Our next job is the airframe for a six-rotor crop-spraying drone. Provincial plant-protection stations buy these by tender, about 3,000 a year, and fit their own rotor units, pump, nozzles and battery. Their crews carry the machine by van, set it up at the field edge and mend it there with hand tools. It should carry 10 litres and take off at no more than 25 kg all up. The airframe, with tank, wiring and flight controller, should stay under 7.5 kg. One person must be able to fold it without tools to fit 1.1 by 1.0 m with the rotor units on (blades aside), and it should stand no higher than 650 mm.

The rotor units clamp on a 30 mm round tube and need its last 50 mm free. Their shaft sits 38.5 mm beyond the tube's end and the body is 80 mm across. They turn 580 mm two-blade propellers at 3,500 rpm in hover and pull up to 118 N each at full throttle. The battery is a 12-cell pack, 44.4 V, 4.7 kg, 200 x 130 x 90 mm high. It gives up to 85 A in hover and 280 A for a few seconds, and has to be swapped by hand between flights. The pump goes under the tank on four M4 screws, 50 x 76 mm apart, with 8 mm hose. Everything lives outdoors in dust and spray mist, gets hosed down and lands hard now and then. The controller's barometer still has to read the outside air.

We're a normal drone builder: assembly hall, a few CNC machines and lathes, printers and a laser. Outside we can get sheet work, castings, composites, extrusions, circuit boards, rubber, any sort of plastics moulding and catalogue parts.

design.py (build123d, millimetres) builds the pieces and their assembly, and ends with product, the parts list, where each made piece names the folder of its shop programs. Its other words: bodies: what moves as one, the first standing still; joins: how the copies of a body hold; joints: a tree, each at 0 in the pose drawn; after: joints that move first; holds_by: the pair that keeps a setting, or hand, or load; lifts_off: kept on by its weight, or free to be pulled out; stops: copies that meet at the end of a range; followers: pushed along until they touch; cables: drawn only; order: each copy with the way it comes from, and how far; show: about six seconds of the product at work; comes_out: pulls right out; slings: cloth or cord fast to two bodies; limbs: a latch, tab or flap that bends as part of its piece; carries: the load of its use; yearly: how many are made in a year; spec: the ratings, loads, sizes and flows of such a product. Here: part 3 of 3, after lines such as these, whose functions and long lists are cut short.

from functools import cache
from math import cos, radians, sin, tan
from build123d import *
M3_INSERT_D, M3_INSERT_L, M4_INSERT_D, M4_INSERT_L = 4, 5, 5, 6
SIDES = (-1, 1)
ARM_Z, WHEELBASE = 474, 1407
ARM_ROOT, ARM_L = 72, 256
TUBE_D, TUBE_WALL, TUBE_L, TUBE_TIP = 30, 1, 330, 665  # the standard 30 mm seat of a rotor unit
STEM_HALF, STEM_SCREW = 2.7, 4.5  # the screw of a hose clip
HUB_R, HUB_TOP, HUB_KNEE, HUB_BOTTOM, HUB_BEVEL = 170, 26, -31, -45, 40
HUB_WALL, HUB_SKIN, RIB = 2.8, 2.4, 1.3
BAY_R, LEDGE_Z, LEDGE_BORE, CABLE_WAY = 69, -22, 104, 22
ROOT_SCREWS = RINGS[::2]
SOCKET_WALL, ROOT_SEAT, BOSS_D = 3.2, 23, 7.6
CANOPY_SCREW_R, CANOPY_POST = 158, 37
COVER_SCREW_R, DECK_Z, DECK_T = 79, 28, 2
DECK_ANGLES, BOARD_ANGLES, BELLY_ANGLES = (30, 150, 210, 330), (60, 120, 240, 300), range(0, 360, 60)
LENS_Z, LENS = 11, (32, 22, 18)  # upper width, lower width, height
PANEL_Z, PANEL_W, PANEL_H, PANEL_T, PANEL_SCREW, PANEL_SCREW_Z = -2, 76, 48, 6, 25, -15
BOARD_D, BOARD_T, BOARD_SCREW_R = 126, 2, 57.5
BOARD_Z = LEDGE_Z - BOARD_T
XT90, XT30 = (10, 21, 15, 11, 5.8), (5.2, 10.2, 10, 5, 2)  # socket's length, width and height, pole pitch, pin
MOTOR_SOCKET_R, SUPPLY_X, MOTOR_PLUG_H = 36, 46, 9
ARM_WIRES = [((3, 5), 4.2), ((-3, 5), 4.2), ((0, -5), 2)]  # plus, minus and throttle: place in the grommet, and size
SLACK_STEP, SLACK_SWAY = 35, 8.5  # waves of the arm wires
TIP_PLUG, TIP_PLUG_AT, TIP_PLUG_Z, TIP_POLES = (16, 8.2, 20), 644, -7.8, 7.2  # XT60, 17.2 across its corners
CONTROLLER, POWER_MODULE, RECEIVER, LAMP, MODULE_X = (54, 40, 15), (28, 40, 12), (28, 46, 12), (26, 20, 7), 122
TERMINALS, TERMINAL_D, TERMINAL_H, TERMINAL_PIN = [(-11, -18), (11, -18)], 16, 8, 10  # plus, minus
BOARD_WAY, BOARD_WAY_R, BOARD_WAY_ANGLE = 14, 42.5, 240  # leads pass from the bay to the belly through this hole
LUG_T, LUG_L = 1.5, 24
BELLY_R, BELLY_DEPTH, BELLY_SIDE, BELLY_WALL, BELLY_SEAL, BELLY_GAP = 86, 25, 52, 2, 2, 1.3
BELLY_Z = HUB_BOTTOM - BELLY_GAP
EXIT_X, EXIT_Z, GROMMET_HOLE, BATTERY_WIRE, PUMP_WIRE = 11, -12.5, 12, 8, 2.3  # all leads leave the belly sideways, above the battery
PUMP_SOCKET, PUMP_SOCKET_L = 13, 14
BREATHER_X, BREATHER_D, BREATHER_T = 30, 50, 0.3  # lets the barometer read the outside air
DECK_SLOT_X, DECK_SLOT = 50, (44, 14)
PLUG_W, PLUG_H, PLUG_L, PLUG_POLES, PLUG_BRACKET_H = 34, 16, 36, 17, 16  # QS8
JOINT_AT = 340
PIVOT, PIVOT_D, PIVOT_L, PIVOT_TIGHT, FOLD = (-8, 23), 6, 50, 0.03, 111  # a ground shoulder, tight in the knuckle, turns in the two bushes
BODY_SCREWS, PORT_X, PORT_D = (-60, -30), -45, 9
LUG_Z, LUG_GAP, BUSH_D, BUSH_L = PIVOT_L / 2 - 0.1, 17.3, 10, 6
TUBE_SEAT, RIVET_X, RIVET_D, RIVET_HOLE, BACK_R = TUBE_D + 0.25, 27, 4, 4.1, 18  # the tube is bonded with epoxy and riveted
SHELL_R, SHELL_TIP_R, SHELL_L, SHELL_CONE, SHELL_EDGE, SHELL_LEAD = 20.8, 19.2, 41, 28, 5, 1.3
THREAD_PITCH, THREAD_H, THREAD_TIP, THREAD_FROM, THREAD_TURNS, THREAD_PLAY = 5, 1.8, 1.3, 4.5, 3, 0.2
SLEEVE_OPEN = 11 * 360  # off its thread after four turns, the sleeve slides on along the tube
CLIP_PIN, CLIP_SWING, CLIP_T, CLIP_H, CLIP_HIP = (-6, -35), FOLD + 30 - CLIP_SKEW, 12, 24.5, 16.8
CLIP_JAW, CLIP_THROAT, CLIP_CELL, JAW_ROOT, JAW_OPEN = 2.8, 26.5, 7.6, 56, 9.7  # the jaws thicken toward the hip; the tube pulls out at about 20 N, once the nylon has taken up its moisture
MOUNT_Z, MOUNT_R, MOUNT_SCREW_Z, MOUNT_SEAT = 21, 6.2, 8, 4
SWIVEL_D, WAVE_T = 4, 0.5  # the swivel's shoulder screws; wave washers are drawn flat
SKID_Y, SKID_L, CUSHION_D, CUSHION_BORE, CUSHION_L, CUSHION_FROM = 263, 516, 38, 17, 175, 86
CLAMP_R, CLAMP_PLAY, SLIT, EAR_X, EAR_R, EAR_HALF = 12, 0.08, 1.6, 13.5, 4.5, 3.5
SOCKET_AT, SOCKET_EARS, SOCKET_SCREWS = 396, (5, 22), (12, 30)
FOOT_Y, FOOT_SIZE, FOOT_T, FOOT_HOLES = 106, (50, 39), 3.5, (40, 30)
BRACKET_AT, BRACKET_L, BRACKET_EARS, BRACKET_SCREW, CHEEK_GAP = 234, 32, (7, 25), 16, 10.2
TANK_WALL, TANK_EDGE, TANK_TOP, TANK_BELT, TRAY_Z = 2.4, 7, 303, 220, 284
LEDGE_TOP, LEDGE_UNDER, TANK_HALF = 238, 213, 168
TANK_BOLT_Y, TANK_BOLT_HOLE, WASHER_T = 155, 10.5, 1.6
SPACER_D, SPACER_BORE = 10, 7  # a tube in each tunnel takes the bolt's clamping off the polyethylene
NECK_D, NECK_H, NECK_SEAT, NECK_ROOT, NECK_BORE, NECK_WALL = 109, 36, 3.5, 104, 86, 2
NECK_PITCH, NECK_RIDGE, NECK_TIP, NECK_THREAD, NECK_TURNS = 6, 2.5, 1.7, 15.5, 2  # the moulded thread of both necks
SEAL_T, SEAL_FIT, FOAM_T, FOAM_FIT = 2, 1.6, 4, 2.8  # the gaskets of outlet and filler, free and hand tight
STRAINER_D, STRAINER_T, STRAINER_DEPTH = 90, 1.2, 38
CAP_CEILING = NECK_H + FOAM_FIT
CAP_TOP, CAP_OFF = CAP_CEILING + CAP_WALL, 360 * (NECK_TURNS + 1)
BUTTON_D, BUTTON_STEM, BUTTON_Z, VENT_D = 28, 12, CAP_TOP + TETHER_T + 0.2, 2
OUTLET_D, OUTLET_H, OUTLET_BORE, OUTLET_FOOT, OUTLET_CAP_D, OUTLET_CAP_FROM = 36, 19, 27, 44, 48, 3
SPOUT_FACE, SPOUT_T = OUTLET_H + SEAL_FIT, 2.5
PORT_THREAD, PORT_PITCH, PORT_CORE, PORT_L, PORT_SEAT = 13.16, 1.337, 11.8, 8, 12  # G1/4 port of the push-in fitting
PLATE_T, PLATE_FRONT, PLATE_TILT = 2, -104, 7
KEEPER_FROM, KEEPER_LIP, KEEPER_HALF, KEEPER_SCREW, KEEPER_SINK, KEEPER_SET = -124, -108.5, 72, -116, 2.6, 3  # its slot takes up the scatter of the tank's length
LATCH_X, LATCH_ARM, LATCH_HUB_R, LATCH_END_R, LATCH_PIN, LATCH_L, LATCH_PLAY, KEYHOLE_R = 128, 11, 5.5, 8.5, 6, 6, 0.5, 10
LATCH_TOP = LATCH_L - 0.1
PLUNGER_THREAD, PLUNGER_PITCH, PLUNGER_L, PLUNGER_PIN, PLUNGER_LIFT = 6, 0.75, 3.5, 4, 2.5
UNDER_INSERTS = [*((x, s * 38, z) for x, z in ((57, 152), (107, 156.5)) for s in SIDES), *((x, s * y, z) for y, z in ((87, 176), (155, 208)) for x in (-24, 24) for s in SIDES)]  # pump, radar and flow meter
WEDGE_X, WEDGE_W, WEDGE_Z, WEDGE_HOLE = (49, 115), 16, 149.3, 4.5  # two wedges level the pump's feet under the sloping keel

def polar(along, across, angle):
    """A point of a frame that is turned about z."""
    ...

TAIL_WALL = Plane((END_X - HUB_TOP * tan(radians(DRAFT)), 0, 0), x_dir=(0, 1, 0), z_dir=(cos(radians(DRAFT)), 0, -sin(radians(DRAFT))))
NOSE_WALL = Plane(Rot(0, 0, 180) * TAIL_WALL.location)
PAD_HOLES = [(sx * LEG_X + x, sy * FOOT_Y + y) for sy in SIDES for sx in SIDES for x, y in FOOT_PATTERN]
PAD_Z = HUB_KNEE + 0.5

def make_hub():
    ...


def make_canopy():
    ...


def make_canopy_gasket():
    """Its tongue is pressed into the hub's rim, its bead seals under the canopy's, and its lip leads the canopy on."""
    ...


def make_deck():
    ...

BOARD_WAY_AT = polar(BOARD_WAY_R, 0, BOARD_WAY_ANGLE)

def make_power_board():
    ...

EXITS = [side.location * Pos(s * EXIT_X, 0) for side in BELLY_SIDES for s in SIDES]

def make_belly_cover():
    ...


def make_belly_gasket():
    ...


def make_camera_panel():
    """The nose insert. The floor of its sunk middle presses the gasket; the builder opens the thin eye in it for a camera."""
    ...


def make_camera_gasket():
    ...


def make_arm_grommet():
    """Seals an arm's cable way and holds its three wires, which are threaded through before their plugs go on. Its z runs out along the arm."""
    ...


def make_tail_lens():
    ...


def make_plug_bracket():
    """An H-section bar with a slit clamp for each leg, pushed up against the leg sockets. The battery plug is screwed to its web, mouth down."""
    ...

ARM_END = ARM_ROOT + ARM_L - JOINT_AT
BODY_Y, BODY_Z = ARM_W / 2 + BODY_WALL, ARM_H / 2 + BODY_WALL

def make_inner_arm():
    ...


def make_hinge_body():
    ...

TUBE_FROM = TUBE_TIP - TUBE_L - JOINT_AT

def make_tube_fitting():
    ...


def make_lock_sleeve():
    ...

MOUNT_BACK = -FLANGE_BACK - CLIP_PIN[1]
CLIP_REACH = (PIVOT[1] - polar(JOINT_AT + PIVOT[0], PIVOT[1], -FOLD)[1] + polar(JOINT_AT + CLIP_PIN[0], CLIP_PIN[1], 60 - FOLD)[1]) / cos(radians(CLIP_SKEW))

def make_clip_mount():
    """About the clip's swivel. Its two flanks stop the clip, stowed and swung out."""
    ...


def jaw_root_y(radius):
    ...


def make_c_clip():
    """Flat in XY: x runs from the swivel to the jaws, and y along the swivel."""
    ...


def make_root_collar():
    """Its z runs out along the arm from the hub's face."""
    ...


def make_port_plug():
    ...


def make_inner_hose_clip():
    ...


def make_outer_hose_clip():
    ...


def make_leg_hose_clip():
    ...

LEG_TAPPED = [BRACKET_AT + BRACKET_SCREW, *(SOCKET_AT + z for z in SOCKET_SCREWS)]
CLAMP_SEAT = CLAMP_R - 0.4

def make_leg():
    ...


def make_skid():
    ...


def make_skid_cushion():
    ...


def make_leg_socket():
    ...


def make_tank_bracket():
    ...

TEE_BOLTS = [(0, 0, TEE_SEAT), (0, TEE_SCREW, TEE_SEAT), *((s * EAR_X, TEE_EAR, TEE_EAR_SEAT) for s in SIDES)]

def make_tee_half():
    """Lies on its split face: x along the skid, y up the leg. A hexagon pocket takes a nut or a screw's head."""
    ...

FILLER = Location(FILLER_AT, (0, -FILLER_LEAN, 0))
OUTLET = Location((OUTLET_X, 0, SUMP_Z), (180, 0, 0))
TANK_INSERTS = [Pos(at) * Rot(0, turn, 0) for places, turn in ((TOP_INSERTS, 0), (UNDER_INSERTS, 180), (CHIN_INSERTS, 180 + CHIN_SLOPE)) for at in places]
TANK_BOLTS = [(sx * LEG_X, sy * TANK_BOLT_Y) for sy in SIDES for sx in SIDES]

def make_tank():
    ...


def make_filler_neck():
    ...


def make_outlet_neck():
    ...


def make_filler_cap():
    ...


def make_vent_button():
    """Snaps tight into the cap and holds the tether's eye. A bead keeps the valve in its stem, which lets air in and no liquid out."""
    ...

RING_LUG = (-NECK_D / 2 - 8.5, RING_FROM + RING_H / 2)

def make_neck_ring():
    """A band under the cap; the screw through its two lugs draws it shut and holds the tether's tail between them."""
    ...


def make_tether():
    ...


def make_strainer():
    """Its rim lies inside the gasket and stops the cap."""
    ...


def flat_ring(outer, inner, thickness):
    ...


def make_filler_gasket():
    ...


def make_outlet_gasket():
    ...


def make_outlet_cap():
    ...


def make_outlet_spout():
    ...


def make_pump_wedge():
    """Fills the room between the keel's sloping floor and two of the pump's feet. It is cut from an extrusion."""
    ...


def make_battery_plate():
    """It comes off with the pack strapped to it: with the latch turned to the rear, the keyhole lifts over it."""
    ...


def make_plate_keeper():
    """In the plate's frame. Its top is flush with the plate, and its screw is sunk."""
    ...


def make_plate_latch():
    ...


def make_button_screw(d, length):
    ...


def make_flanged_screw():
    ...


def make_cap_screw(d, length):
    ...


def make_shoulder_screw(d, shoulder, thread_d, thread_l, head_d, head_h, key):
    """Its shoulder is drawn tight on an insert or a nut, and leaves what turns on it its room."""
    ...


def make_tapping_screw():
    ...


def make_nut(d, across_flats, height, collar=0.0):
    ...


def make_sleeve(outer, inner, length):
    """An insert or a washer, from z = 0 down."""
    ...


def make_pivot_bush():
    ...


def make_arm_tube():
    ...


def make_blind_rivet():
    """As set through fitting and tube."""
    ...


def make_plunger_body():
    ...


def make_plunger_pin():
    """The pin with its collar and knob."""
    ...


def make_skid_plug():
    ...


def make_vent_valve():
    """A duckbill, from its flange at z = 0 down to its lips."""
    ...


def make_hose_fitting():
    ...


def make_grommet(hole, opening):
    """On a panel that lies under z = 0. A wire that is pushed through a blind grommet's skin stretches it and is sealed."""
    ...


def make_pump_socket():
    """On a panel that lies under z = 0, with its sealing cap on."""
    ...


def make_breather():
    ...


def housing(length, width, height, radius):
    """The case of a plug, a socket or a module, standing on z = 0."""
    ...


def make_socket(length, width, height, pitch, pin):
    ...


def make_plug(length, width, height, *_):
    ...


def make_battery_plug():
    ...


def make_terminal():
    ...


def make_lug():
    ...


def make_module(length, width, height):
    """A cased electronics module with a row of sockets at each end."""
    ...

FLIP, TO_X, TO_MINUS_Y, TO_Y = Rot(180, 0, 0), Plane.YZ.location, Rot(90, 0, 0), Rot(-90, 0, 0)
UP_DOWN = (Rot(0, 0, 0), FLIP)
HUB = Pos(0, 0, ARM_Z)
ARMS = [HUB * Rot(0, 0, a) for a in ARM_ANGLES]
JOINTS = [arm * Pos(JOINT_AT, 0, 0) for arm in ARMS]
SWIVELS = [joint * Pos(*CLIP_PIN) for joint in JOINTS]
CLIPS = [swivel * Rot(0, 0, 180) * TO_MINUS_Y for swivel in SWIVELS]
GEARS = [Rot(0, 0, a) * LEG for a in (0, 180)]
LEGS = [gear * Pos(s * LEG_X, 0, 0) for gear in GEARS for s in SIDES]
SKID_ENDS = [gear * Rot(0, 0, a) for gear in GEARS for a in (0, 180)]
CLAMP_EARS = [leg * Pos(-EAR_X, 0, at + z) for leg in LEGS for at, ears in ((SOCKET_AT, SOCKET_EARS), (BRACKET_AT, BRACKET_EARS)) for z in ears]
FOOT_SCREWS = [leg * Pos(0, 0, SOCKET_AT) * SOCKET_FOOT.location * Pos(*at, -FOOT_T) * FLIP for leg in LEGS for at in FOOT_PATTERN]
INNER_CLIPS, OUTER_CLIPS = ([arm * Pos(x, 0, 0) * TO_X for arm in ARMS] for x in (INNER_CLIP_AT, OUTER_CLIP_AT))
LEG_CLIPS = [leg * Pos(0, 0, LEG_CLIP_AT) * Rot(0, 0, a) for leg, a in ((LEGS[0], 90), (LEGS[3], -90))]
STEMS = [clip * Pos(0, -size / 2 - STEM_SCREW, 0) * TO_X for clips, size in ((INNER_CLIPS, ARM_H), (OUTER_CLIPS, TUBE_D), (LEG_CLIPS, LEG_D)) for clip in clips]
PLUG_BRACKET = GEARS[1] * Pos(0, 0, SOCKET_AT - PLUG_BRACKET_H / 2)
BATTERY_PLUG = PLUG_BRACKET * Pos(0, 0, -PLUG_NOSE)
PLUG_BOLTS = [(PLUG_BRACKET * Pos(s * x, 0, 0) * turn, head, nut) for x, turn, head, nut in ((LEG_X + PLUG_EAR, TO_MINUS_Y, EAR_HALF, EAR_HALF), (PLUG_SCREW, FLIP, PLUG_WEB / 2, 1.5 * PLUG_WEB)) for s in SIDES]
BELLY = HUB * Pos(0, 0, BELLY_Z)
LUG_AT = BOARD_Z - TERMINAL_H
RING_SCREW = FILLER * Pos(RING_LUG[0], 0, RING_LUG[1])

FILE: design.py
TRAY = Pos(0, 0, TRAY_Z)
LATCH = TRAY * Pos(LATCH_X, 0, 0)
PLUNGER = LATCH * Pos(-LATCH_ARM, 0, LATCH_TOP)
LAMP_AT = HUB * TAIL_WALL.location * Pos(0, LENS_Z, -HUB_WALL) * FLIP

if __name__ == "__main__":
    inner_arm, collar, hinge_body, fitting, arm_tube, sleeve = make_inner_arm(), make_root_collar(), make_hinge_body(), make_tube_fitting(), make_arm_tube(), make_lock_sleeve()
    mount, c_clip, port_plug, inner_clip, outer_clip, leg_clip = make_clip_mount(), make_c_clip(), make_port_plug(), make_inner_hose_clip(), make_outer_hose_clip(), make_leg_hose_clip()
    leg_tube, skid, cushion, skid_plug, leg_socket, bracket, tee = make_leg(), make_skid(), make_skid_cushion(), make_skid_plug(), make_leg_socket(), make_tank_bracket(), make_tee_half()
    m3x6, m3x8, shoulder_screw, m3x10_cap, tapping = make_button_screw(3, 6), make_button_screw(3, 8), make_shoulder_screw(SWIVEL_D, CLIP_H + WAVE_T - MOUNT_Z, 3, 4.5, 7, 1.6, 2), make_cap_screw(3, 10), make_tapping_screw()
    m3_nut, m5_nut, m6_nut, washer = make_nut(3, 5.5, 2.4), make_nut(5, 8, 4.7, 1.5), make_nut(6, 10, 5.2, 1.8), make_sleeve(18, 6.4, WASHER_T)
    m3_insert, m4_insert, bush = make_sleeve(M3_INSERT_D, 3, M3_INSERT_L), make_sleeve(M4_INSERT_D, 4, M4_INSERT_L), make_pivot_bush()
    motor_socket, motor_plug, supply_socket, tip_plug = make_socket(*XT90), make_plug(*XT90), make_socket(*XT30), housing(*TIP_PLUG, 1)
    m2x8, m2_nut, arm_grommet, spring_washer = make_cap_screw(2, 8), make_nut(2, 4, 1.6), make_arm_grommet(), flat_ring(12, 6.4, WAVE_T)
    terminal, lug, grommet, wave_washer = make_terminal(), make_lug(), make_grommet(GROMMET_HOLE, BATTERY_WIRE), flat_ring(7, SWIVEL_D + 0.2, WAVE_T)
    pump_wedge = make_pump_wedge()
    pivot_bolt, rivet, flanged_screw, supply_plug = make_shoulder_screw(PIVOT_D, PIVOT_L, 5, 8, 10, 3, 3), make_blind_rivet(), make_flanged_screw(), make_plug(*XT30)

    assembly = Compound(children=[
        HUB * make_hub(),  # Hub-1
        HUB * make_canopy(),  # Canopy-1
        HUB * Pos(0, 0, HUB_TOP) * make_canopy_gasket(),  # Canopy gasket-1
        *[arm * Pos(CANOPY_SCREW_R, 0, CANOPY_POST) * m3_insert for arm in ARMS],  # Canopy insert
        *[arm * Pos(CANOPY_SCREW_R, 0, CANOPY_POST + 2) * flanged_screw for arm in ARMS],  # Canopy screw
        HUB * NOSE_WALL.location * Pos(0, PANEL_Z) * make_camera_gasket(),  # Camera gasket-1
        HUB * NOSE_WALL.location * Pos(0, PANEL_Z) * make_camera_panel(),  # Camera panel-1
        *[HUB * NOSE_WALL.location * Pos(s * PANEL_SCREW, PANEL_SCREW_Z, 2) * tapping for s in SIDES],  # Panel screw
        HUB * TAIL_WALL.location * Pos(0, LENS_Z) * make_tail_lens(),  # Tail lens-1
        LAMP_AT * housing(*LAMP, 2),  # Tail lamp-1
        HUB * Pos(0, 0, DECK_Z) * make_deck(),  # Deck-1
        *[HUB * Pos(*polar(COVER_SCREW_R, 0, a), DECK_Z) * m3_insert for a in DECK_ANGLES],  # Deck insert
        *[HUB * Pos(*polar(COVER_SCREW_R, 0, a), DECK_Z + DECK_T) * m3x6 for a in DECK_ANGLES],  # Deck screw
        HUB * Pos(0, 0, DECK_Z + DECK_T) * make_module(*CONTROLLER),  # Flight controller-1
        HUB * Pos(MODULE_X, 0, HUB_TOP) * make_module(*POWER_MODULE),  # Power module-1
        HUB * Pos(-MODULE_X, 0, HUB_TOP) * make_module(*RECEIVER),  # Receiver-1
        HUB * Pos(0, 0, BOARD_Z) * make_power_board(),  # Power board-1
        *[HUB * Pos(*polar(BOARD_SCREW_R, 0, a), BOARD_Z) * FLIP * tapping for a in BOARD_ANGLES],  # Board screw
        *[arm * Pos(MOTOR_SOCKET_R, 0, LEDGE_Z) * motor_socket for arm in ARMS],  # Arm lead socket
        *[arm * Pos(MOTOR_SOCKET_R, 0, LEDGE_Z + XT90[2]) * motor_plug for arm in ARMS],  # Arm lead plug
        *[HUB * Pos(-s * SUPPLY_X, 0, LEDGE_Z) * supply_socket for s in SIDES],  # Supply socket
        *[HUB * Pos(-s * SUPPLY_X, 0, LEDGE_Z + XT30[2]) * supply_plug for s in SIDES],  # Supply plug
        HUB * Pos(*BOARD_WAY_AT, LEDGE_Z) * make_grommet(BOARD_WAY, BOARD_WAY - 3),  # Board grommet-1
        *[HUB * Pos(*at, BOARD_Z) * terminal for at in TERMINALS],  # Terminal
        *[HUB * Pos(*at, LUG_AT) * lug for at in TERMINALS],  # Cable lug
        *[HUB * Pos(*at, LUG_AT - LUG_T) * FLIP * spring_washer for at in TERMINALS],  # Terminal washer
        *[HUB * Pos(*at, LUG_AT - LUG_T - WAVE_T) * FLIP * make_cap_screw(6, 8) for at in TERMINALS],  # Terminal screw
        BELLY * make_belly_gasket(),  # Belly gasket-1
        BELLY * make_belly_cover(),  # Belly cover-1
        *[HUB * Pos(*polar(COVER_SCREW_R, 0, a), BELLY_Z - HUB_SKIN) * FLIP * tapping for a in BELLY_ANGLES],  # Belly screw
        *[BELLY * place * grommet for place in EXITS[:2]],  # Grommet
        BELLY * EXITS[2] * make_pump_socket(),  # Pump socket-1
        BELLY * EXITS[2] * Pos(0, 0, -BELLY_WALL) * FLIP * make_nut(PUMP_SOCKET, 16, 3),  # Pump socket nut-1
        BELLY * EXITS[3] * make_grommet(GROMMET_HOLE, 0),  # Blind grommet-1
        BELLY * Pos(BREATHER_X, 0, BELLY_WALL - BELLY_DEPTH) * make_breather(),  # Breather-1
        PLUG_BRACKET * make_plug_bracket(),  # Plug bracket-1
        BATTERY_PLUG * make_battery_plug(),  # Main plug-1
        *[place * Pos(0, 0, head) * m3x10_cap for place, head, _ in PLUG_BOLTS],  # Bracket screw
        *[place * FLIP * Pos(0, 0, nut) * Rot(0, 0, 30) * m3_nut for place, _, nut in PLUG_BOLTS],  # Bracket nut
        *[arm * Pos(ARM_ROOT, 0, 0) * TO_X * arm_grommet for arm in ARMS],  # Arm grommet
        *[arm * Pos(HUB_R, 0, 0) * TO_X * collar for arm in ARMS],  # Root collar
        *[arm * Pos(ARM_ROOT, 0, 0) * inner_arm for arm in ARMS],  # Inner arm
        *[arm * side * Pos(x, 0, ROOT_SEAT) * m3x8 for arm in ARMS for side in UP_DOWN for x in ROOT_SCREWS],  # Root screw
        *[place * inner_clip for place in INNER_CLIPS],  # Inner hose clip
        *[joint * hinge_body for joint in JOINTS],  # Hinge body
        *[joint * side * Pos(x, 0, z) * m3x6 for joint in JOINTS for side, z in zip((*UP_DOWN, TO_Y, TO_MINUS_Y), (BODY_Z, BODY_Z, BODY_Y, BODY_Y)) for x in BODY_SCREWS],  # Hinge screw
        *[joint * side * Pos(PORT_X, 0, BODY_Z) * port_plug for joint in JOINTS for side in UP_DOWN],  # Port plug
        *[joint * Pos(*PIVOT) * side * Pos(0, 0, LUG_Z - BUSH_L) * bush for joint in JOINTS for side in UP_DOWN],  # Pivot bush
        *[joint * Pos(*PIVOT, PIVOT_L / 2) * pivot_bolt for joint in JOINTS],  # Pivot bolt
        *[joint * Pos(*PIVOT, -PIVOT_L / 2) * FLIP * m5_nut for joint in JOINTS],  # Pivot nut
        *[joint * fitting for joint in JOINTS],  # Tube fitting
        *[joint * Pos(TUBE_FROM, 0, 0) * TO_X * arm_tube for joint in JOINTS],  # Arm tube
        *[joint * Pos(RIVET_X, BACK_R, 0) * TO_Y * rivet for joint in JOINTS],  # Tube rivet
        *[joint * TO_X * sleeve for joint in JOINTS],  # Lock sleeve
        *[place * outer_clip for place in OUTER_CLIPS],  # Outer hose clip
        *[arm * Pos(TIP_PLUG_AT, 0, TIP_PLUG_Z) * TO_X * tip_plug for arm in ARMS],  # Tip plug
        *[swivel * Pos(0, MOUNT_BACK, s * MOUNT_SCREW_Z) * TO_MINUS_Y * m3_insert for swivel in SWIVELS for s in SIDES],  # Mount insert
        *[swivel * mount for swivel in SWIVELS],  # Clip mount
        *[swivel * Pos(0, MOUNT_BACK - MOUNT_SEAT, s * MOUNT_SCREW_Z) * TO_MINUS_Y * m3x10_cap for swivel in SWIVELS for s in SIDES],  # Mount screw
        *[swivel * side * Pos(0, 0, MOUNT_Z) * m3_insert for swivel in SWIVELS for side in UP_DOWN],  # Swivel insert
        *[place * c_clip for place in CLIPS],  # C-clip
        *[swivel * side * Pos(0, 0, CLIP_H) * wave_washer for swivel in SWIVELS for side in UP_DOWN],  # Swivel washer
        *[swivel * side * Pos(0, 0, CLIP_H + WAVE_T) * shoulder_screw for swivel in SWIVELS for side in UP_DOWN],  # Swivel screw
        *[HUB * Pos(*at, PAD_Z) * FLIP * m3_insert for at in PAD_HOLES],  # Socket insert
        *[leg * Pos(0, 0, SOCKET_AT) * leg_socket for leg in LEGS],  # Leg socket
        *[place * m3x8 for place in FOOT_SCREWS],  # Socket screw
        *[leg * leg_tube for leg in LEGS],  # Leg
        *[leg * Pos(0, 0, BRACKET_AT) * bracket for leg in LEGS],  # Tank bracket
        *[leg * Pos(0, -CLAMP_SEAT, z) * TO_MINUS_Y * m3x6 for leg in LEGS for z in LEG_TAPPED],  # Locating screw
        *[ear * TO_MINUS_Y * Pos(0, 0, EAR_HALF) * m3x10_cap for ear in CLAMP_EARS],  # Clamp screw
        *[ear * TO_Y * Pos(0, 0, EAR_HALF) * Rot(0, 0, 30) * m3_nut for ear in CLAMP_EARS],  # Clamp nut
        *[place * leg_clip for place in LEG_CLIPS],  # Leg hose clip
        *[stem * Pos(0, 0, STEM_HALF) * m2x8 for stem in STEMS],  # Hose clip screw
        *[stem * FLIP * Pos(0, 0, STEM_HALF) * Rot(0, 0, 30) * m2_nut for stem in STEMS],  # Hose clip nut
        *[gear * skid for gear in GEARS],  # Skid
        *[leg * Rot(0, 0, a) * TO_MINUS_Y * tee for leg in LEGS for a in (0, 180)],  # Tee half
        *[leg * Pos(x, -seat, z) * TO_MINUS_Y * make_cap_screw(3, 25) for leg in LEGS for x, z, seat in TEE_BOLTS[:2]],  # Tee bolt
        *[leg * Pos(x, -seat, z) * TO_MINUS_Y * m3x10_cap for leg in LEGS for x, z, seat in TEE_BOLTS[2:]],  # Tee screw
        *[leg * Pos(x, seat, z) * TO_Y * Rot(0, 0, 30) * m3_nut for leg in LEGS for x, z, seat in TEE_BOLTS],  # Tee nut
        *[end * Pos(SKID_L / 2, 0, 0) * TO_X * skid_plug for end in SKID_ENDS],  # Skid plug
        *[end * Pos(CUSHION_FROM + CUSHION_L / 2, 0, 0) * cushion for end in SKID_ENDS],  # Skid cushion
        Pos(0, 0, 0) * make_tank(),  # Tank-1
        FILLER * make_filler_neck(),  # Filler neck-1
        OUTLET * make_outlet_neck(),  # Outlet neck-1
        *[place * m4_insert for place in TANK_INSERTS],  # Tank insert
        *[Pos(0, y, 0) * pump_wedge for _, y, _ in UNDER_INSERTS[:2]],  # Pump wedge
        *[Pos(x, y, WEDGE_Z) * FLIP * make_button_screw(4, 8) for x, y, _ in UNDER_INSERTS[:2]],  # Wedge screw
        *[Pos(*at, LEDGE_TOP) * make_sleeve(SPACER_D, SPACER_BORE, LEDGE_TOP - LEDGE_UNDER) for at in TANK_BOLTS],  # Tank spacer
        *[Pos(*at, LEDGE_UNDER) * washer for at in TANK_BOLTS],  # Tank washer
        *[Pos(*at, LEDGE_UNDER - WASHER_T) * FLIP * make_cap_screw(6, 40) for at in TANK_BOLTS],  # Tank bolt
        *[Pos(*at, LEDGE_TOP + FOOT_T) * Rot(0, 0, 30) * m6_nut for at in TANK_BOLTS],  # Tank nut
        TRAY * make_battery_plate(),  # Battery plate-1
        TRAY * make_plate_keeper(),  # Plate keeper-1

        TRAY * Pos(KEEPER_SCREW, 0, PLATE_T - KEEPER_SINK) * make_button_screw(4, 8),  # Plate screw-1
        LATCH * make_plate_latch(),  # Plate latch-1
        LATCH * Pos(0, 0, LATCH_L) * make_shoulder_screw(LATCH_PIN, LATCH_L, 4, 5.5, 10, 3, 3),  # Latch screw-1
        PLUNGER * make_plunger_body(),  # Index plunger-1
        PLUNGER * make_plunger_pin(),  # Plunger pin-1
        FILLER * make_strainer(),  # Strainer-1
        FILLER * Pos(0, 0, CAP_CEILING - FOAM_T) * make_filler_gasket(),  # Filler gasket-1
        FILLER * make_filler_cap(),  # Filler cap-1
        FILLER * make_vent_button(),  # Vent button-1
        FILLER * Pos(0, 0, BUTTON_Z) * make_vent_valve(),  # Vent valve-1
        FILLER * make_tether(),  # Tether-1
        FILLER * Pos(0, 0, RING_LUG[1]) * make_neck_ring(),  # Neck ring-1
        RING_SCREW * TO_MINUS_Y * Pos(0, 0, EAR_HALF) * m3x10_cap,  # Ring screw-1
        RING_SCREW * TO_Y * Pos(0, 0, EAR_HALF) * m3_nut,  # Ring nut-1
        OUTLET * Pos(0, 0, SPOUT_FACE - SEAL_T) * make_outlet_gasket(),  # Outlet gasket-1
        OUTLET * make_outlet_spout(),  # Outlet spout-1
        OUTLET * make_outlet_cap(),  # Outlet cap-1
        OUTLET * Pos(0, 0, PORT_SEAT) * make_hose_fitting(),  # Hose fitting-1
    ])


# ---- The product


def point(place, x=0.0, y=0.0, z=0.0):
    return [round(v, 4) for v in (place * Pos(x, y, z)).position]


def way(place, x, y, z):
    return [round(v, 6) for v in (place * Pos(x, y, z)).position - place.position]


def copies(name, count, group=0):
    """The names of a piece's copies in one of its equal groups (an arm, a leg)."""
    return [f"{name}-{group * count + n + 1}" for n in range(count)]


def put(names, direction, travel, **more):
    return {"put": [names] if isinstance(names, str) else names, "from": direction, "travel": travel, **more}


def thread(male, d, pitch, start, end):
    return {"male": male, "d": d, "pitch": pitch, "from": start, "to": end}


def made(name, material, finish, **more):
    return {name: {"folder": name.lower().replace(" ", "_").replace("-", "_"), "material": material, "finish": finish, **more}}


def unit(name, material, finish, grams, **more):
    return {"bought": name, "material": material, "finish": finish, "grams": grams, **more}


UP, DOWN = [0, 0, 1], [0, 0, -1]
NYLON, BLACK, RUBBER, ANODISED = "#343436 plastic", "#1f1f20 plastic", "#252526 rubber", "black anodised"
FILLER_AXIS = way(FILLER, 0, 0, 1)
NUMBERS = range(1, 7)
INDEX_PLUNGER = "stainless mini index plunger with its own spring, M6 x 0.75, pin 4, stroke 2.5, 4 to 10 N"
# Machine screws get medium thread lock, but for those in nylon-insert nuts, the terminals' (spring washers), the wedges' (they come out for the pump) and the canopy's (a dry nylon patch, and 0.2 N m).
# A pivot bolt's nut seats on its shoulder. A tank bolt clamps its spacer to the bracket, with 1.5 N m.
BRIGHT = ("Hinge screw", "Root screw", "Mount screw", "Pivot nut", "Plate screw", "Ring screw", "Ring nut")
STANDARD = {
    "ISO7380 M3x6": ("Hinge screw", "Locating screw", "Deck screw"), "ISO7380 M3x8": ("Root screw", "Socket screw"),
    "ISO4762 M2x8": ("Hose clip screw",), "ISO4032 M2": ("Hose clip nut",), "DIN137 M6": ("Terminal washer",),
    "ISO4762 M3x10": ("Mount screw", "Clamp screw", "Tee screw", "Ring screw", "Bracket screw"), "ISO4762 M3x25": ("Tee bolt",), "ISO4032 M3": ("Clamp nut", "Tee nut", "Ring nut", "Bracket nut"),
    "ISO7380 M4x8": ("Plate screw", "Wedge screw"), "ISO7040 M5": ("Pivot nut",),
    "ISO4762 M6x40": ("Tank bolt",), "ISO7040 M6": ("Tank nut",), "ISO4762 M6x8": ("Terminal screw",), "TAPPING 2.9x9.5": ("Panel screw", "Board screw", "Belly screw"),
    "INSERT M3x5": ("Canopy insert", "Deck insert", "Socket insert", "Mount insert", "Swivel insert"), "INSERT M4x6": ("Tank insert",),
}


def clip_steps(name, direction, travel, k):
    """A hose clip slides on, and is drawn shut."""
    return [put(name, direction, travel), put(f"Hose clip screw-{k + 1}", way(STEMS[k], 0, 0, 1), 12), put(f"Hose clip nut-{k + 1}", way(STEMS[k], 0, 0, -1), 8)]


def arm_steps(k):
    n, joint = k + 1, JOINTS[k]
    out, left, right = way(joint, 1, 0, 0), way(joint, 0, 1, 0), way(joint, 0, -1, 0)
    pair = lambda name, travel: [put(copy, side, travel) for copy, side in zip(copies(name, 2, k), (UP, DOWN))]
    return [
        put(f"Root collar-{n}", out, 20), put(f"Inner arm-{n}", out, 130),
        *(put(copies("Root screw", 2, 2 * k + i), side, 35) for i, side in enumerate((UP, DOWN))),
        *clip_steps(f"Inner hose clip-{n}", out, 95, k), put(f"Hinge body-{n}", out, 65),
        *(put(copies("Hinge screw", 2, 4 * k + i), side, 15) for i, side in enumerate((UP, DOWN, left, right))),
        *pair("Port plug", 12), *pair("Pivot bush", 10), put(copies("Mount insert", 2, k), right, 10),
        put(f"Clip mount-{n}", right, 10), put(copies("Mount screw", 2, k), right, 25), *pair("Swivel insert", 10), put(f"C-clip-{n}", right, 20), *pair("Swivel washer", 10), *pair("Swivel screw", 15),
        {"group": f"bonded arm {n}", "steps": [{"put": [f"Tube fitting-{n}"]}, put(f"Arm tube-{n}", out, 70), put(f"Tube rivet-{n}", left, 15)]},
        put(f"@bonded arm {n}", out, 60), put(f"Pivot bolt-{n}", UP, 60), put(f"Pivot nut-{n}", DOWN, 12),
        {"put": [f"Lock sleeve-{n}"], "path": [way(joint, 30, 0, 0), way(joint, TUBE_L, 0, 0)], "lead": THREAD_PITCH, "at": point(joint)},
        *clip_steps(f"Outer hose clip-{n}", out, 185, 6 + k),
        # The loom is fed from the bay outward; its tip plug lies loose in the tube until a rotor unit is fitted
        {"put": [f"Tip plug-{n}"], "path": [[0, 0, -TIP_PLUG_Z], way(joint, MOTOR_SOCKET_R - TIP_PLUG_AT, 0, 0), [0, 0, 50]]}, put(f"Arm grommet-{n}", way(joint, -1, 0, 0), 12),
    ]


def leg_steps(g):
    """The two legs of one side, and what slides up them."""
    down, outer, inner = way(GEARS[g], 0, 0, -1), way(GEARS[g], 0, -1, 0), way(GEARS[g], 0, 1, 0)
    up = way(GEARS[g], 0, 0, 1)
    # The main plug hangs on its leads, and the bracket slides up over its nose
    plug = [put("Main plug-1", outer, 60), put("Plug bracket-1", down, 400), put(copies("Bracket screw", 2), outer, 20), put(copies("Bracket nut", 2), inner, 12),
            put(copies("Bracket screw", 2, 1), down, 30), put(copies("Bracket nut", 2, 1), up, 12)]
    return [
        put(copies("Leg socket", 2, g), DOWN, 30), put(copies("Socket screw", 8, g), DOWN, 20), put(copies("Leg", 2, g), down, 55),
        *(plug if g else []), *clip_steps(f"Leg hose clip-{g + 1}", down, 340, 12 + g), put(copies("Tank bracket", 2, g), down, 270),
        put(copies("Locating screw", 6, g), outer, 12), put(copies("Clamp nut", 8, g), inner, 12), put(copies("Clamp screw", 8, g), outer, 20),
    ]


def skid_steps(g):
    gear = GEARS[g]
    outer, inner, halves = way(gear, 0, -1, 0), way(gear, 0, 1, 0), copies("Tee half", 4, g)
    return [
        put(halves[1::2], inner, 20), put(f"Skid-{g + 1}", outer, 25), put(halves[::2], outer, 20), put(copies("Tee nut", 8, g), inner, 12),
        put(copies("Tee bolt", 4, g) + copies("Tee screw", 4, g), outer, 32),
        *(put(f"{name}-{e + 1}", way(SKID_ENDS[e], 1, 0, 0), travel) for e in (2 * g, 2 * g + 1) for name, travel in (("Skid plug", 15), ("Skid cushion", 185))),
    ]


def arm_joints(k):
    n, joint, neighbour = k + 1, JOINTS[k], (k + 1) % 6 + 1
    return [
        {"name": f"fold {n}", "type": "hinge", "on": "frame", "moves": f"outer arm {n}", "at": point(joint, *PIVOT), "axis": UP, "range": [0, FOLD],
         "after": {f"lock {n}": SLEEVE_OPEN, f"swivel {neighbour}": CLIP_SWING}, "holds_by": [f"Lock sleeve-{n}", f"Hinge body-{n}"]},
        {"name": f"lock {n}", "type": "screw", "on": f"outer arm {n}", "moves": f"sleeve {n}", "at": point(joint, SHELL_L), "axis": way(joint, 1, 0, 0), "pitch": THREAD_PITCH,
         "range": [0, SLEEVE_OPEN], "comes_out": True},
        {"name": f"swivel {n}", "type": "hinge", "on": "frame", "moves": f"clip {n}", "at": point(SWIVELS[k]), "axis": UP, "range": [0, CLIP_SWING], "holds_by": [f"Swivel washer-{2 * n}", f"C-clip-{n}"]},
    ]


def cable(d, colour, *stations):
    """Each station is a body, a frame, and a point and a direction in that frame."""
    return {"d": d, "finish": f"{colour} rubber", "through": [[body, point(place, *at), way(place, *heading)] for body, place, at, heading in stations]}


def arm_cables(k):
    arm, body = ARMS[k], f"outer arm {k + 1}"
    out = (1, 0, 0)

    def along(wire, z, pin):
        """From the grommet on, the wires lie in waves in both tubes; folding draws some 40 mm of this slack through the hinge."""
        inner = [(105 + SLACK_STEP * i, SLACK_SWAY * s) for i, s in enumerate((-1, 1, -1, 1, -1, 1))] + [(JOINT_AT + ARM_END, 0)]
        outer = [(JOINT_AT + 15 + SLACK_STEP * i, SLACK_SWAY * s) for i, s in enumerate((0, 1, -1, 1, -1, 1, -1, 0))]
        return [*(("frame", arm, (x, *ARM_WIRES[wire][0]), out) for x in (BAY_R - 1, ARM_ROOT + 2)), *(("frame", arm, (x, y, z), out) for x, y in inner),
                *((body, arm, (x, y, z), out) for x, y in outer), (body, arm, (TIP_PLUG_AT, pin, TIP_PLUG_Z), out)]

    top = LEDGE_Z + XT90[2] + MOTOR_PLUG_H
    power = [cable(ARM_WIRES[wire][1], colour, ("frame", arm, (MOTOR_SOCKET_R, s * XT90[3] / 2, top), (0.5, 0, 1)), ("frame", arm, (MOTOR_SOCKET_R + 12, s * 5, top + 7.4), out),
                   *along(wire, 2 + 2.2 * s, s * TIP_POLES / 2)) for wire, (s, colour) in enumerate(((1, "red"), (-1, "black")))]
    end = HUB * Rot(0, 0, 0 if k in (5, 0, 1) else 180)  # three leads leave each end of the controller
    y, side = {5: (-12, 1), 0: (8, -1), 1: (13, -1)}[k if k in (5, 0, 1) else (k + 3) % 6]
    signal = cable(ARM_WIRES[2][1], "white", ("frame", end, (CONTROLLER[0] / 2 - 1, y, DECK_Z + 9), out), ("frame", end, (DECK_SLOT_X - 1, y, DECK_Z), (0, 0, -1)),
                   ("frame", arm, (53, side * 12, -2), (0.3, -side, -0.4)), *along(2, -4, 0))
    return [*power, signal]


def pump_leads():
    """Plus and minus from the fused outlet, and the controller's speed signal: down through the board to the socket in the belly."""
    at = lambda place, heading: ("frame", HUB, place, heading)
    x, y = BOARD_WAY_AT

    def below(a, b):
        return [at((x + a, y + b, LEDGE_Z + 14), DOWN), at((x + a, y + b, BOARD_Z - 4), DOWN), at((-8, a - 24, BELLY_Z + EXIT_Z + 4 + b), (1, 0.3, -0.3)), ("frame", BELLY * EXITS[2], (-a, -b, -PUMP_SOCKET_L), UP)]

    power = [cable(PUMP_WIRE, colour, at((-SUPPLY_X, s * XT30[3] / 2, LEDGE_Z + XT30[2] + MOTOR_PLUG_H), UP), at((2 * s - 28, s - 15, 18), (0.6, -1, 0)), *below(2 * s, 1.5)) for s, colour in ((1, "red"), (-1, "black"))]
    signal = cable(2, "white", at((1 - CONTROLLER[0] / 2, 5, DECK_Z + 9), (-1, 0, 0)), at((2 - DECK_SLOT_X, 5, DECK_Z), DOWN), at((-20, -13, 13), (0.3, -1, -0.2)), *below(0, -2))
    return [*power, signal]


def hub_cables():
    at = lambda place, heading: ("frame", HUB, place, heading)
    aft, fore = (1, 0, 0), (-1, 0, 0)
    controller, module, deck, pad = CONTROLLER[0] / 2 - 1, MODULE_X - POWER_MODULE[0] / 2 + 1, DECK_Z + 9, HUB_TOP + 7
    battery = [cable(BATTERY_WIRE, colour, at((x, y + LUG_L, LUG_AT - 4), (0, 1, 0)), *(("frame", BELLY * place, (0, 0, z), UP) for z in (-BELLY_WALL, 46)), ("frame", BATTERY_PLUG, (-s * PLUG_POLES / 2, 0, PLUG_L), DOWN))
               for (x, y), place, s, colour in zip(TERMINALS, EXITS, SIDES, ("red", "black"))]
    supply = [cable(2, colour, at((SUPPLY_X, s * XT30[3] / 2, LEDGE_Z + XT30[2] + MOTOR_PLUG_H), UP), at((DECK_SLOT_X + 3, s * 2.5, DECK_Z), UP), at((66, s * 2.5, deck), aft), at((module, s * 2.5, pad), aft))
              for s, colour in ((1, "red"), (-1, "black"))]
    return [
        *battery, *supply, *pump_leads(),
        cable(2.5, "grey", at((module, -8, pad), fore), at((controller, -7, deck), fore)),
        cable(2.5, "grey", at((-module, 0, pad), aft), at((-controller, 0, deck), aft)),
        cable(2, "grey", ("frame", LAMP_AT, (0, -LAMP[1] / 2, LAMP[2] - 2), (0, -1, 0)), at((148, 0, HUB_TOP + 16), fore), at((80, 0, HUB_TOP + 18), fore), at((controller, 0, deck + 2), fore)),
    ]


def every(joint, value):
    return {f"{joint} {n}": value for n in NUMBERS}


product = {
    "name": "Six-arm folding airframe of a 10 litre crop-spraying drone",
    "yearly": 3000,
    "pieces": {
        **made("Hub", "PA6-GF30", NYLON),
        **made("Canopy", "ASA", "white plastic"),
        **made("Canopy gasket", "silicone", RUBBER),
        **made("Camera panel", "PA6-GF30", NYLON),
        **made("Camera gasket", "foam", RUBBER),  # closed-cell EPDM, like all foam here
        **made("Tail lens", "PC", "clear"),
        **made("Deck", "PA6-GF30", NYLON),
        **made("Power board", "FR4", "green plastic"),
        **made("Belly cover", "PA6-GF30", NYLON),
        **made("Belly gasket", "foam", RUBBER),
        **made("Plug bracket", "PA6-GF30", NYLON),
        **made("Arm grommet", "rubber EPDM", RUBBER),
        **made("Root collar", "rubber EPDM", "#343436 rubber"),
        **made("Inner arm", "aluminium 6063-T6", ANODISED),
        **made("Hinge body", "PA6-GF30", NYLON),
        **made("Tube fitting", "PA6-GF30", NYLON),
        **made("Lock sleeve", "PA6-GF30", NYLON),  # the grade of the cone that it clamps, so that heat and damp grow both alike
        **made("Clip mount", "PA6-GF30", NYLON),
        **made("C-clip", "PA6", NYLON),
        **made("Port plug", "TPE", RUBBER),
        **made("Inner hose clip", "PA6", NYLON),
        **made("Outer hose clip", "PA6", NYLON),
        **made("Leg hose clip", "PA6", NYLON),
        **made("Leg socket", "PA6-GF30", NYLON),
        **made("Leg", "aluminium 6061-T6", ANODISED),
        **made("Tank bracket", "PA6-GF30", NYLON),
        **made("Tee half", "PA6-GF30", NYLON),
        **made("Skid", "aluminium 6061-T6", ANODISED),
        **made("Skid cushion", "foam", RUBBER),
        **made("Tank", "HDPE", "white plastic"),
        **made("Filler neck", "HDPE", "white plastic"),
        **made("Outlet neck", "HDPE", "white plastic"),
        **made("Pump wedge", "rubber EPDM", RUBBER),
        **made("Battery plate", "aluminium 5052-H32", "dark grey anodised"),
        **made("Plate keeper", "PA6-GF30", BLACK),
        **made("Plate latch", "PA6-GF30", BLACK, threads=[thread(False, PLUNGER_THREAD, PLUNGER_PITCH, [-LATCH_ARM, 0, LATCH_TOP], [-LATCH_ARM, 0, PLATE_T + 0.1])]),
        **made("Strainer", "PP", "white plastic"),
        **made("Filler gasket", "foam", RUBBER),
        **made("Filler cap", "PP", BLACK),
        **made("Vent button", "PP", BLACK),
        **made("Tether", "TPE", RUBBER, flexible=True),
        **made("Neck ring", "PP", BLACK),
        **made("Outlet gasket", "silicone", RUBBER),
        **made("Outlet cap", "PP", BLACK),
        **made("Outlet spout", "PP", BLACK, threads=[thread(False, PORT_THREAD, PORT_PITCH, [0, 0, PORT_SEAT], [0, 0, PORT_SEAT - PORT_L])]),
        **{name: {"bought": size, "finish": "brass" if "INSERT" in size else "stainless steel" if name in BRIGHT else "black stainless steel"} for size, names in STANDARD.items() for name in names},
        "Canopy screw": unit("flanged button head screw ISO 7380-2 M3 x 8, stainless, with nylon locking patch", "stainless steel 304", "stainless steel", 0.7, threads=[thread(True, 3, 0.5, [0, 0, 0], [0, 0, -8])]),
        "Arm tube": unit("roll-wrapped carbon fibre tube 30 x 28 x 330, 3K twill, one end sanded and drilled 4.1", "carbon fibre", "#3a3a3c plastic", 46),
        "Tube rivet": unit("stainless blind rivet 4 x 8, dome, grip 2.5 to 4.5", "stainless steel 304", "black stainless steel", 1, set=True),
        "Pivot bolt": unit("low-head stainless shoulder screw, ground shoulder 6 x 50, thread M5 x 8", "stainless steel 304", "stainless steel", 13.8, threads=[thread(True, 5, 0.8, [0, 0, -PIVOT_L], [0, 0, -PIVOT_L - 8])]),
        "Pivot bush": unit("sintered bronze bush 6 x 10 x 6", "sintered bronze", "brass", 2),
        "Swivel screw": unit("low-head stainless shoulder screw, shoulder 4 x 4, thread M3 x 4.5", "stainless steel 304", "stainless steel", 1.1, threads=[thread(True, 3, 0.5, [0, 0, -4], [0, 0, -8.5])]),
        "Swivel washer": unit("light wave spring washer 4.2 x 7 x 0.15, free height 1.1, 25 N at 0.5", "stainless spring steel 301", "black stainless steel", 0.04),
        "Tank washer": unit("large washer ISO7093 M6, 18 x 1.6, stainless", "stainless steel 304", "black stainless steel", 2.8),
        "Tank spacer": unit("round aluminium spacer, 10 outside, 7 inside, 25 long, anodised", "aluminium", "aluminium", 2.7),
        "Latch screw": unit("low-head stainless shoulder screw, shoulder 6 x 6, thread M4 x 5.5", "stainless steel 304", "stainless steel", 3.5, threads=[thread(True, 4, 0.7, [0, 0, -LATCH_L], [0, 0, -LATCH_L - 5.5])]),
        "Index plunger": unit(INDEX_PLUNGER, "stainless steel 303", "stainless steel", 3, threads=[thread(True, PLUNGER_THREAD, PLUNGER_PITCH, [0, 0, 0], [0, 0, -PLUNGER_L])]),
        "Plunger pin": unit(INDEX_PLUNGER, "stainless steel 303", "stainless steel", 5),
        "Skid plug": unit("tube end plug for tube dia. 18 x 1", "polyethylene", BLACK, 1.3),
        "Vent valve": unit("silicone duckbill check valve, flange 9 x 1, 10 long, opens at 2 mbar", "silicone", "white rubber", 0.2),
        "Hose fitting": unit("push-in fitting G1/4, 8 mm tube, straight, 10 bar", "brass", "nickel", 22, threads=[thread(True, PORT_THREAD, PORT_PITCH, [0, 0, 0], [0, 0, -7])]),
        "Grommet": unit("rubber grommet, blind, for a 12 mm hole, 12 x 9, 2 mm panel, pierced", "rubber EPDM", RUBBER, 1, flexible=True),
        "Board grommet": unit("rubber grommet, open, for a 14 mm hole, 14 x 11, 2 mm panel", "rubber EPDM", RUBBER, 1, flexible=True),
        "Blind grommet": unit("rubber grommet, blind, for a 12 mm hole, 12 x 9, 2 mm panel", "rubber EPDM", RUBBER, 1, flexible=True),
        "Breather": unit("self-adhesive ePTFE vent membrane, dia. 50, oil-repellent, IP67, passes 3.3 l/min a cm2 at 70 mbar", "polyester", "white plastic", 0.6),
        "Pump socket": unit("SP13 sealed panel socket with gasket and cap, 3 poles, 13 A, IP68", "PA6", BLACK, 6, threads=[thread(True, PUMP_SOCKET, 1, [0, 0, 0], [0, 0, -8])]),
        "Pump socket nut": unit("panel nut M13 x 1", "PA6", BLACK, 0.3, threads=[thread(False, PUMP_SOCKET, 1, [0, 0, 0], [0, 0, 3])]),
        "Main plug": unit("QS8 anti-spark connector with panel flange, 110 A lasting, 300 A peak", "PA6", BLACK, 30),
        "Terminal": unit("solder-in power terminal M6, 300 A", "brass", "tin", 13, threads=[thread(False, 6, 1, [0, 0, -TERMINAL_H], [0, 0, 0])]),
        "Cable lug": unit("tubular crimp lug SC16-6, for 16 mm2 wire and an M6 screw", "copper", "tin", 5),
        "Arm lead socket": unit("XT90 board socket, 45 A lasting, 90 A peak", "PA6", "yellow plastic", 7),
        "Arm lead plug": unit("XT90 cable plug, 45 A lasting, 90 A peak", "PA6", "yellow plastic", 6),
        "Supply socket": unit("XT30 board socket, 15 A", "PA6", "yellow plastic", 1),
        "Supply plug": unit("XT30 cable plug, 15 A", "PA6", "yellow plastic", 1),
        "Tip plug": unit("XT60i cable plug with a signal pin, 30 A lasting, 60 A peak", "PA6", BLACK, 5),
        "Flight controller": unit("flight controller module with inertial sensors and barometer, 5 V 2 W", "ABS", "dark grey plastic", 45),
        "Power module": unit("power module with voltage sensing, 18 to 100 V in, 5 V 3 A out", "aluminium", "aluminium", 25),
        "Receiver": unit("2.4 GHz radio receiver module, 5 V 0.7 W", "ABS", BLACK, 14),
        "Tail lamp": unit("LED status lamp module, 5 V 0.5 W", "PC", "white plastic", 4),
    },
    "bodies": {
        "frame": ["Hub-1"],
        **{f"outer arm {n}": [f"Tube fitting-{n}", f"Arm tube-{n}", f"Tube rivet-{n}", f"Pivot bolt-{n}", f"Pivot nut-{n}", f"Outer hose clip-{n}", f"Hose clip screw-{n + 6}", f"Hose clip nut-{n + 6}", f"Tip plug-{n}"] for n in NUMBERS},
        **{f"sleeve {n}": [f"Lock sleeve-{n}"] for n in NUMBERS},
        **{f"clip {n}": [f"C-clip-{n}"] for n in NUMBERS},
        "filler cap": ["Filler cap-1", "Filler gasket-1", "Vent button-1", "Vent valve-1"],
        "outlet cap": ["Outlet cap-1", "Outlet spout-1", "Outlet gasket-1", "Hose fitting-1"],
        "battery plate": ["Battery plate-1"],
        "plate latch": ["Plate latch-1", "Index plunger-1"],
        "plunger pin": ["Plunger pin-1"],
    },
    "joins": [
        # The inserts are knurled, and pressed hot into their moulded holes. The knurl is not drawn
        *([insert, "Hub-1", "press"] for insert in copies("Canopy insert", 6) + copies("Deck insert", 4) + copies("Socket insert", 16)),
        *([insert, "Tank-1", "press"] for insert in copies("Tank insert", len(TANK_INSERTS))),
        *([copy, f"{seat}-{n}", "press"] for n in NUMBERS for name, seat in (("Mount insert", "Hinge body"), ("Pivot bush", "Hinge body"), ("Port plug", "Hinge body"), ("Swivel insert", "Clip mount"))
          for copy in copies(name, 2, n - 1)),
        *([f"{a}-{n}", f"{b}-{n}", how] for n in NUMBERS for a, b, how in (
            ("Arm tube", "Tube fitting", "glue"), ("Tube rivet", "Arm tube", "stake"), ("Pivot bolt", "Tube fitting", "press"),
            ("Root collar", "Inner arm", "press"), ("Inner hose clip", "Inner arm", "clamp"), ("Outer hose clip", "Arm tube", "clamp"))),
        *([part, "Power board-1", "solder"] for part in copies("Arm lead socket", 6) + copies("Supply socket", 2) + copies("Terminal", 2)),
        *([f"{name}-{e + 1}", f"Skid-{e // 2 + 1}", "press"] for e in range(4) for name in ("Skid plug", "Skid cushion")),
        *([collar, f"Leg-{k + 1}", "clamp"] for k in range(4) for collar in (f"Leg socket-{k + 1}", f"Tank bracket-{k + 1}", *copies("Tee half", 2, k))),
        ["Filler neck-1", "Tank-1", "weld"], ["Outlet neck-1", "Tank-1", "weld"],
        ["Neck ring-1", "Filler neck-1", "clamp"], ["Leg hose clip-1", "Leg-1", "clamp"], ["Leg hose clip-2", "Leg-4", "clamp"], ["Plug bracket-1", "Leg-3", "clamp"], ["Plug bracket-1", "Leg-4", "clamp"],
        # A plug is held by its sprung contacts
        *([f"Arm lead plug-{n}", f"Arm lead socket-{n}", "press"] for n in NUMBERS), *([f"Supply plug-{n}", f"Supply socket-{n}", "press"] for n in (1, 2)),
        *([grommet, "Hub-1", "press"] for grommet in copies("Arm grommet", 6)), ["Canopy gasket-1", "Hub-1", "press"],
        ["Vent button-1", "Filler cap-1", "snap"], ["Vent valve-1", "Vent button-1", "press"],
        ["Filler gasket-1", "Filler cap-1", "press"], ["Outlet gasket-1", "Outlet spout-1", "press"], ["Outlet spout-1", "Outlet cap-1", "snap"],
        ["Tail lens-1", "Hub-1", "glue"],
        # The modules sit on double-sided tape, which is not drawn, and these two gaskets are self-adhesive
        ["Flight controller-1", "Deck-1", "glue"], ["Power module-1", "Hub-1", "glue"], ["Receiver-1", "Hub-1", "glue"], ["Tail lamp-1", "Tail lens-1", "glue"],
        ["Camera gasket-1", "Hub-1", "glue"], ["Belly gasket-1", "Belly cover-1", "glue"], ["Breather-1", "Belly cover-1", "glue"],
    ],
    "joints": [
        *(joint for k in range(6) for joint in arm_joints(k)),
        {"name": "filler", "type": "screw", "on": "frame", "moves": "filler cap", "at": point(FILLER, z=NECK_H), "axis": FILLER_AXIS, "pitch": NECK_PITCH, "range": [0, CAP_OFF], "comes_out": True},
        {"name": "outlet", "type": "screw", "on": "frame", "moves": "outlet cap", "at": point(OUTLET, z=OUTLET_H), "axis": DOWN, "pitch": NECK_PITCH, "range": [0, CAP_OFF], "comes_out": True},
        # With the latch open, the plate tips up in its keeper and is drawn out to the rear
        {"name": "tray", "type": "hinge", "on": "frame", "moves": "battery plate", "at": point(TRAY, PLATE_FRONT - 3), "axis": [0, -1, 0], "range": [0, PLATE_TILT], "after": {"latch": 180},
         "lifts_off": True, "holds_by": "hand"},
        {"name": "latch", "type": "hinge", "on": "frame", "moves": "plate latch", "at": point(LATCH, z=LATCH_L / 2), "axis": UP, "after": {"plunger": PLUNGER_LIFT}, "holds_by": ["Plunger pin-1", "Battery plate-1"]},
        {"name": "plunger", "type": "slide", "on": "plate latch", "moves": "plunger pin", "at": point(PLUNGER), "axis": UP, "range": [0, PLUNGER_LIFT], "holds_by": ["Plunger pin-1", "Index plunger-1"]},
    ],
    "stops": [
        *({"joint": f"fold {n}", "at": 0, "between": [f"Tube fitting-{n}", f"Hinge body-{n}"]} for n in NUMBERS),
        *({"joint": f"fold {n}", "at": FOLD, "between": [f"Arm tube-{n}", f"C-clip-{n % 6 + 1}"]} for n in NUMBERS),
        *({"joint": f"swivel {n}", "at": at, "between": [f"C-clip-{n}", f"Clip mount-{n}"]} for n in NUMBERS for at in (0, CLIP_SWING)),
        *({"joint": "plunger", "at": at, "between": ["Plunger pin-1", "Index plunger-1"]} for at in (0, PLUNGER_LIFT)),
    ],
    # The jaws of a C-clip spring apart as the neighbour's tube passes their throat.
    "limbs": [{"name": f"{side} jaw {n}", "of": f"C-clip-{n}", "box": [[JAW_ROOT, min(5 * s, CLIP_H * s), -CLIP_T], [CLIP_REACH + 20, max(5 * s, CLIP_H * s), CLIP_T]],
               "at": point(clip, JAW_ROOT, s * jaw_root_y(TUBE_D / 2 - 0.1)), "axis": way(clip, 0, 0, s), "range": [0, JAW_OPEN]} for n, clip in zip(NUMBERS, CLIPS) for s, side in ((1, "upper"), (-1, "lower"))],
    "followers": [{"joint": f"{side} jaw {n}", "between": [f"{side} jaw {n}", f"Arm tube-{(n - 2) % 6 + 1}"], "toward": -1} for n in NUMBERS for side in ("upper", "lower")],
    "slings": [["Tether-1", "frame", "filler cap"]],
    # Rails. 44.4 V (50.4 V full), 72 to 85 A in hover and 280 A for some seconds: 12-cell pack, main plug, two 6 AWG wires, M6 terminals, power board.
    #   Power module (XT30, fused 3 A), which bears the 82 V at which the surge diode clamps.
    #   Pump (XT30, fused 10 A): two 18 AWG wires and the controller's speed signal to the belly's socket, for a pump with its own driver.
    #   As is usual on multirotors, the rotor feeds have no fuse that could drop the aircraft; the pack and its protection are the builder's.
    # 5 V, 3 A: power module to flight controller, and on to the receiver and the tail lamp, each by one multi-core lead.
    #   The builder's satellite receiver with its compass, radars and flow meter plug into the controller; their leads come in by the blind grommet and the board's.
    # The braided sleeve round each arm's three wires is not drawn
    # Six throttle leads run from the flight controller to the tip plugs. There is no stop button: the radio disarms, and the main plug is pulled.
    "cables": [*(lead for k in range(6) for lead in arm_cables(k)), *hub_cables()],
    "order": [
        {"put": ["Hub-1"]},
        put(copies("Canopy insert", 6) + copies("Deck insert", 4), UP, 15), put(copies("Socket insert", 16), DOWN, 25),
        {"group": "board", "steps": [
            {"put": ["Power board-1"]}, put(copies("Arm lead socket", 6) + copies("Supply socket", 2), UP, 10), put("Board grommet-1", UP, 10),
            put(copies("Terminal", 2), DOWN, 10), put(copies("Cable lug", 2), DOWN, 10), put(copies("Terminal washer", 2), DOWN, 10), put(copies("Terminal screw", 2), DOWN, 15)]},
        put("@board", DOWN, 50), put(copies("Board screw", 4), DOWN, 35),
        {"group": "belly", "steps": [
            {"put": ["Belly cover-1"]}, put(["Belly gasket-1", "Breather-1"], UP, 30), put(copies("Grommet", 2), way(EXITS[0], 0, 0, 1), 10),
            put(["Pump socket-1", "Blind grommet-1"], way(EXITS[2], 0, 0, 1), 20), put("Pump socket nut-1", way(EXITS[2], 0, 0, -1), 15)]},
        put("@belly", DOWN, 15), put(copies("Belly screw", 6), DOWN, 25),
        put("Camera gasket-1", [-1, 0, 0], 10), put("Camera panel-1", [-1, 0, 0], 10), put(copies("Panel screw", 2), list(NOSE_WALL.z_dir), 15), put("Tail lens-1", list(TAIL_WALL.z_dir), 10), put("Tail lamp-1", UP, 40),
        *(step for k in range(6) for step in arm_steps(k)),
        *(step for g in range(2) for step in leg_steps(g)),
        {"group": "tank", "steps": [
            {"put": ["Tank-1"]}, put("Filler neck-1", FILLER_AXIS, 15), put("Outlet neck-1", DOWN, 15),
            *(put(f"Tank insert-{n}", way(place, 0, 0, 1), 30) for n, place in enumerate(TANK_INSERTS, 1)),
            put(copies("Pump wedge", 2), DOWN, 15), put(copies("Wedge screw", 2), DOWN, 20),
            put("Battery plate-1", UP, 30), put("Plate keeper-1", UP, 30), put("Plate screw-1", UP, 30),
            put("Plate latch-1", UP, 20), put("Latch screw-1", UP, 20), put(["Index plunger-1", "Plunger pin-1"], UP, 20),
            put("Neck ring-1", FILLER_AXIS, 40), put("Strainer-1", FILLER_AXIS, 45),
            {"group": "filler", "steps": [{"put": ["Filler cap-1"]}, put("Filler gasket-1", way(FILLER, 0, 0, -1), 25)]}, put("@filler", FILLER_AXIS, 25, lead=NECK_PITCH, at=point(FILLER)),
            {"group": "vent", "steps": [{"put": ["Vent button-1"]}, put("Vent valve-1", way(FILLER, 0, 0, -1), 15)]},
            put("Tether-1", way(FILLER, -1, 0, 0), 90), put("@vent", FILLER_AXIS, 15), put("Ring screw-1", [0, -1, 0], 15), put("Ring nut-1", [0, 1, 0], 10),
            {"group": "outlet", "steps": [{"put": ["Outlet spout-1"]}, put("Outlet gasket-1", UP, 25), put("Hose fitting-1", DOWN, 25), put("Outlet cap-1", DOWN, 35)]},
            put("@outlet", DOWN, 20, lead=NECK_PITCH, at=point(OUTLET))]},
        put(copies("Tank nut", 2), [0, 1, 0], 20), put(copies("Tank nut", 2, 1), [0, -1, 0], 20),
        put("@tank", DOWN, 350), put(copies("Tank spacer", 4), DOWN, 45), put(copies("Tank washer", 4), DOWN, 20), put(copies("Tank bolt", 4), DOWN, 60),
        *(step for g in range(2) for step in skid_steps(g)),
        put(copies("Arm lead plug", 6) + copies("Supply plug", 2), UP, 50), put("Deck-1", UP, 15), put(copies("Deck screw", 4), UP, 15),
        put(["Flight controller-1", "Power module-1", "Receiver-1"], UP, 15),
        put("Canopy gasket-1", UP, 25), put("Canopy-1", UP, 30), put(copies("Canopy screw", 6), UP, 20),
    ],
    "show": [
        {"move": {**every("lock", SLEEVE_OPEN), **every("swivel", CLIP_SWING)}, "seconds": 1.2},
        {"move": every("fold", FOLD), "seconds": 1.6},
        {"move": every("fold", 0), "seconds": 1.6},
        {"move": {**every("lock", 0), **every("swivel", 0)}, "seconds": 1.2},
        {"move": {"filler": CAP_OFF, "plunger": PLUNGER_LIFT}, "seconds": 0.6},
        *({"move": {joint: value}, "seconds": 0.3} for joint, value in (("latch", 180), ("tray", PLATE_TILT), ("tray", 0), ("latch", 0))),
        {"move": {"filler": 0, "plunger": 0}, "seconds": 0.6},
    ],
    "carries": [{"on": ["Tank-1"], "newtons": 100}, {"on": ["Battery plate-1"], "newtons": 46}],
    "spec": {"grams": 5930, "size": [None, 2 * TUBE_TIP, 562], "volts": 44.4, "use": "outdoor",
             "loads": [{"on": "Arm tube-1", "newtons": 118, "way": UP, "at": point(ARMS[0], WHEELBASE / 2)},  # a rotor's full thrust
                       {"on": "Main plug-1", "newtons": 80, "way": way(PLUG_BRACKET, 0, 0, -1), "at": point(BATTERY_PLUG)}],
             "flows": [{"of": "water", "bar": 0.02, "in": point(FILLER, z=NECK_H - STRAINER_DEPTH - 8), "out": point(OUTLET, z=PORT_SEAT + 15), "bore": 6}]},
}
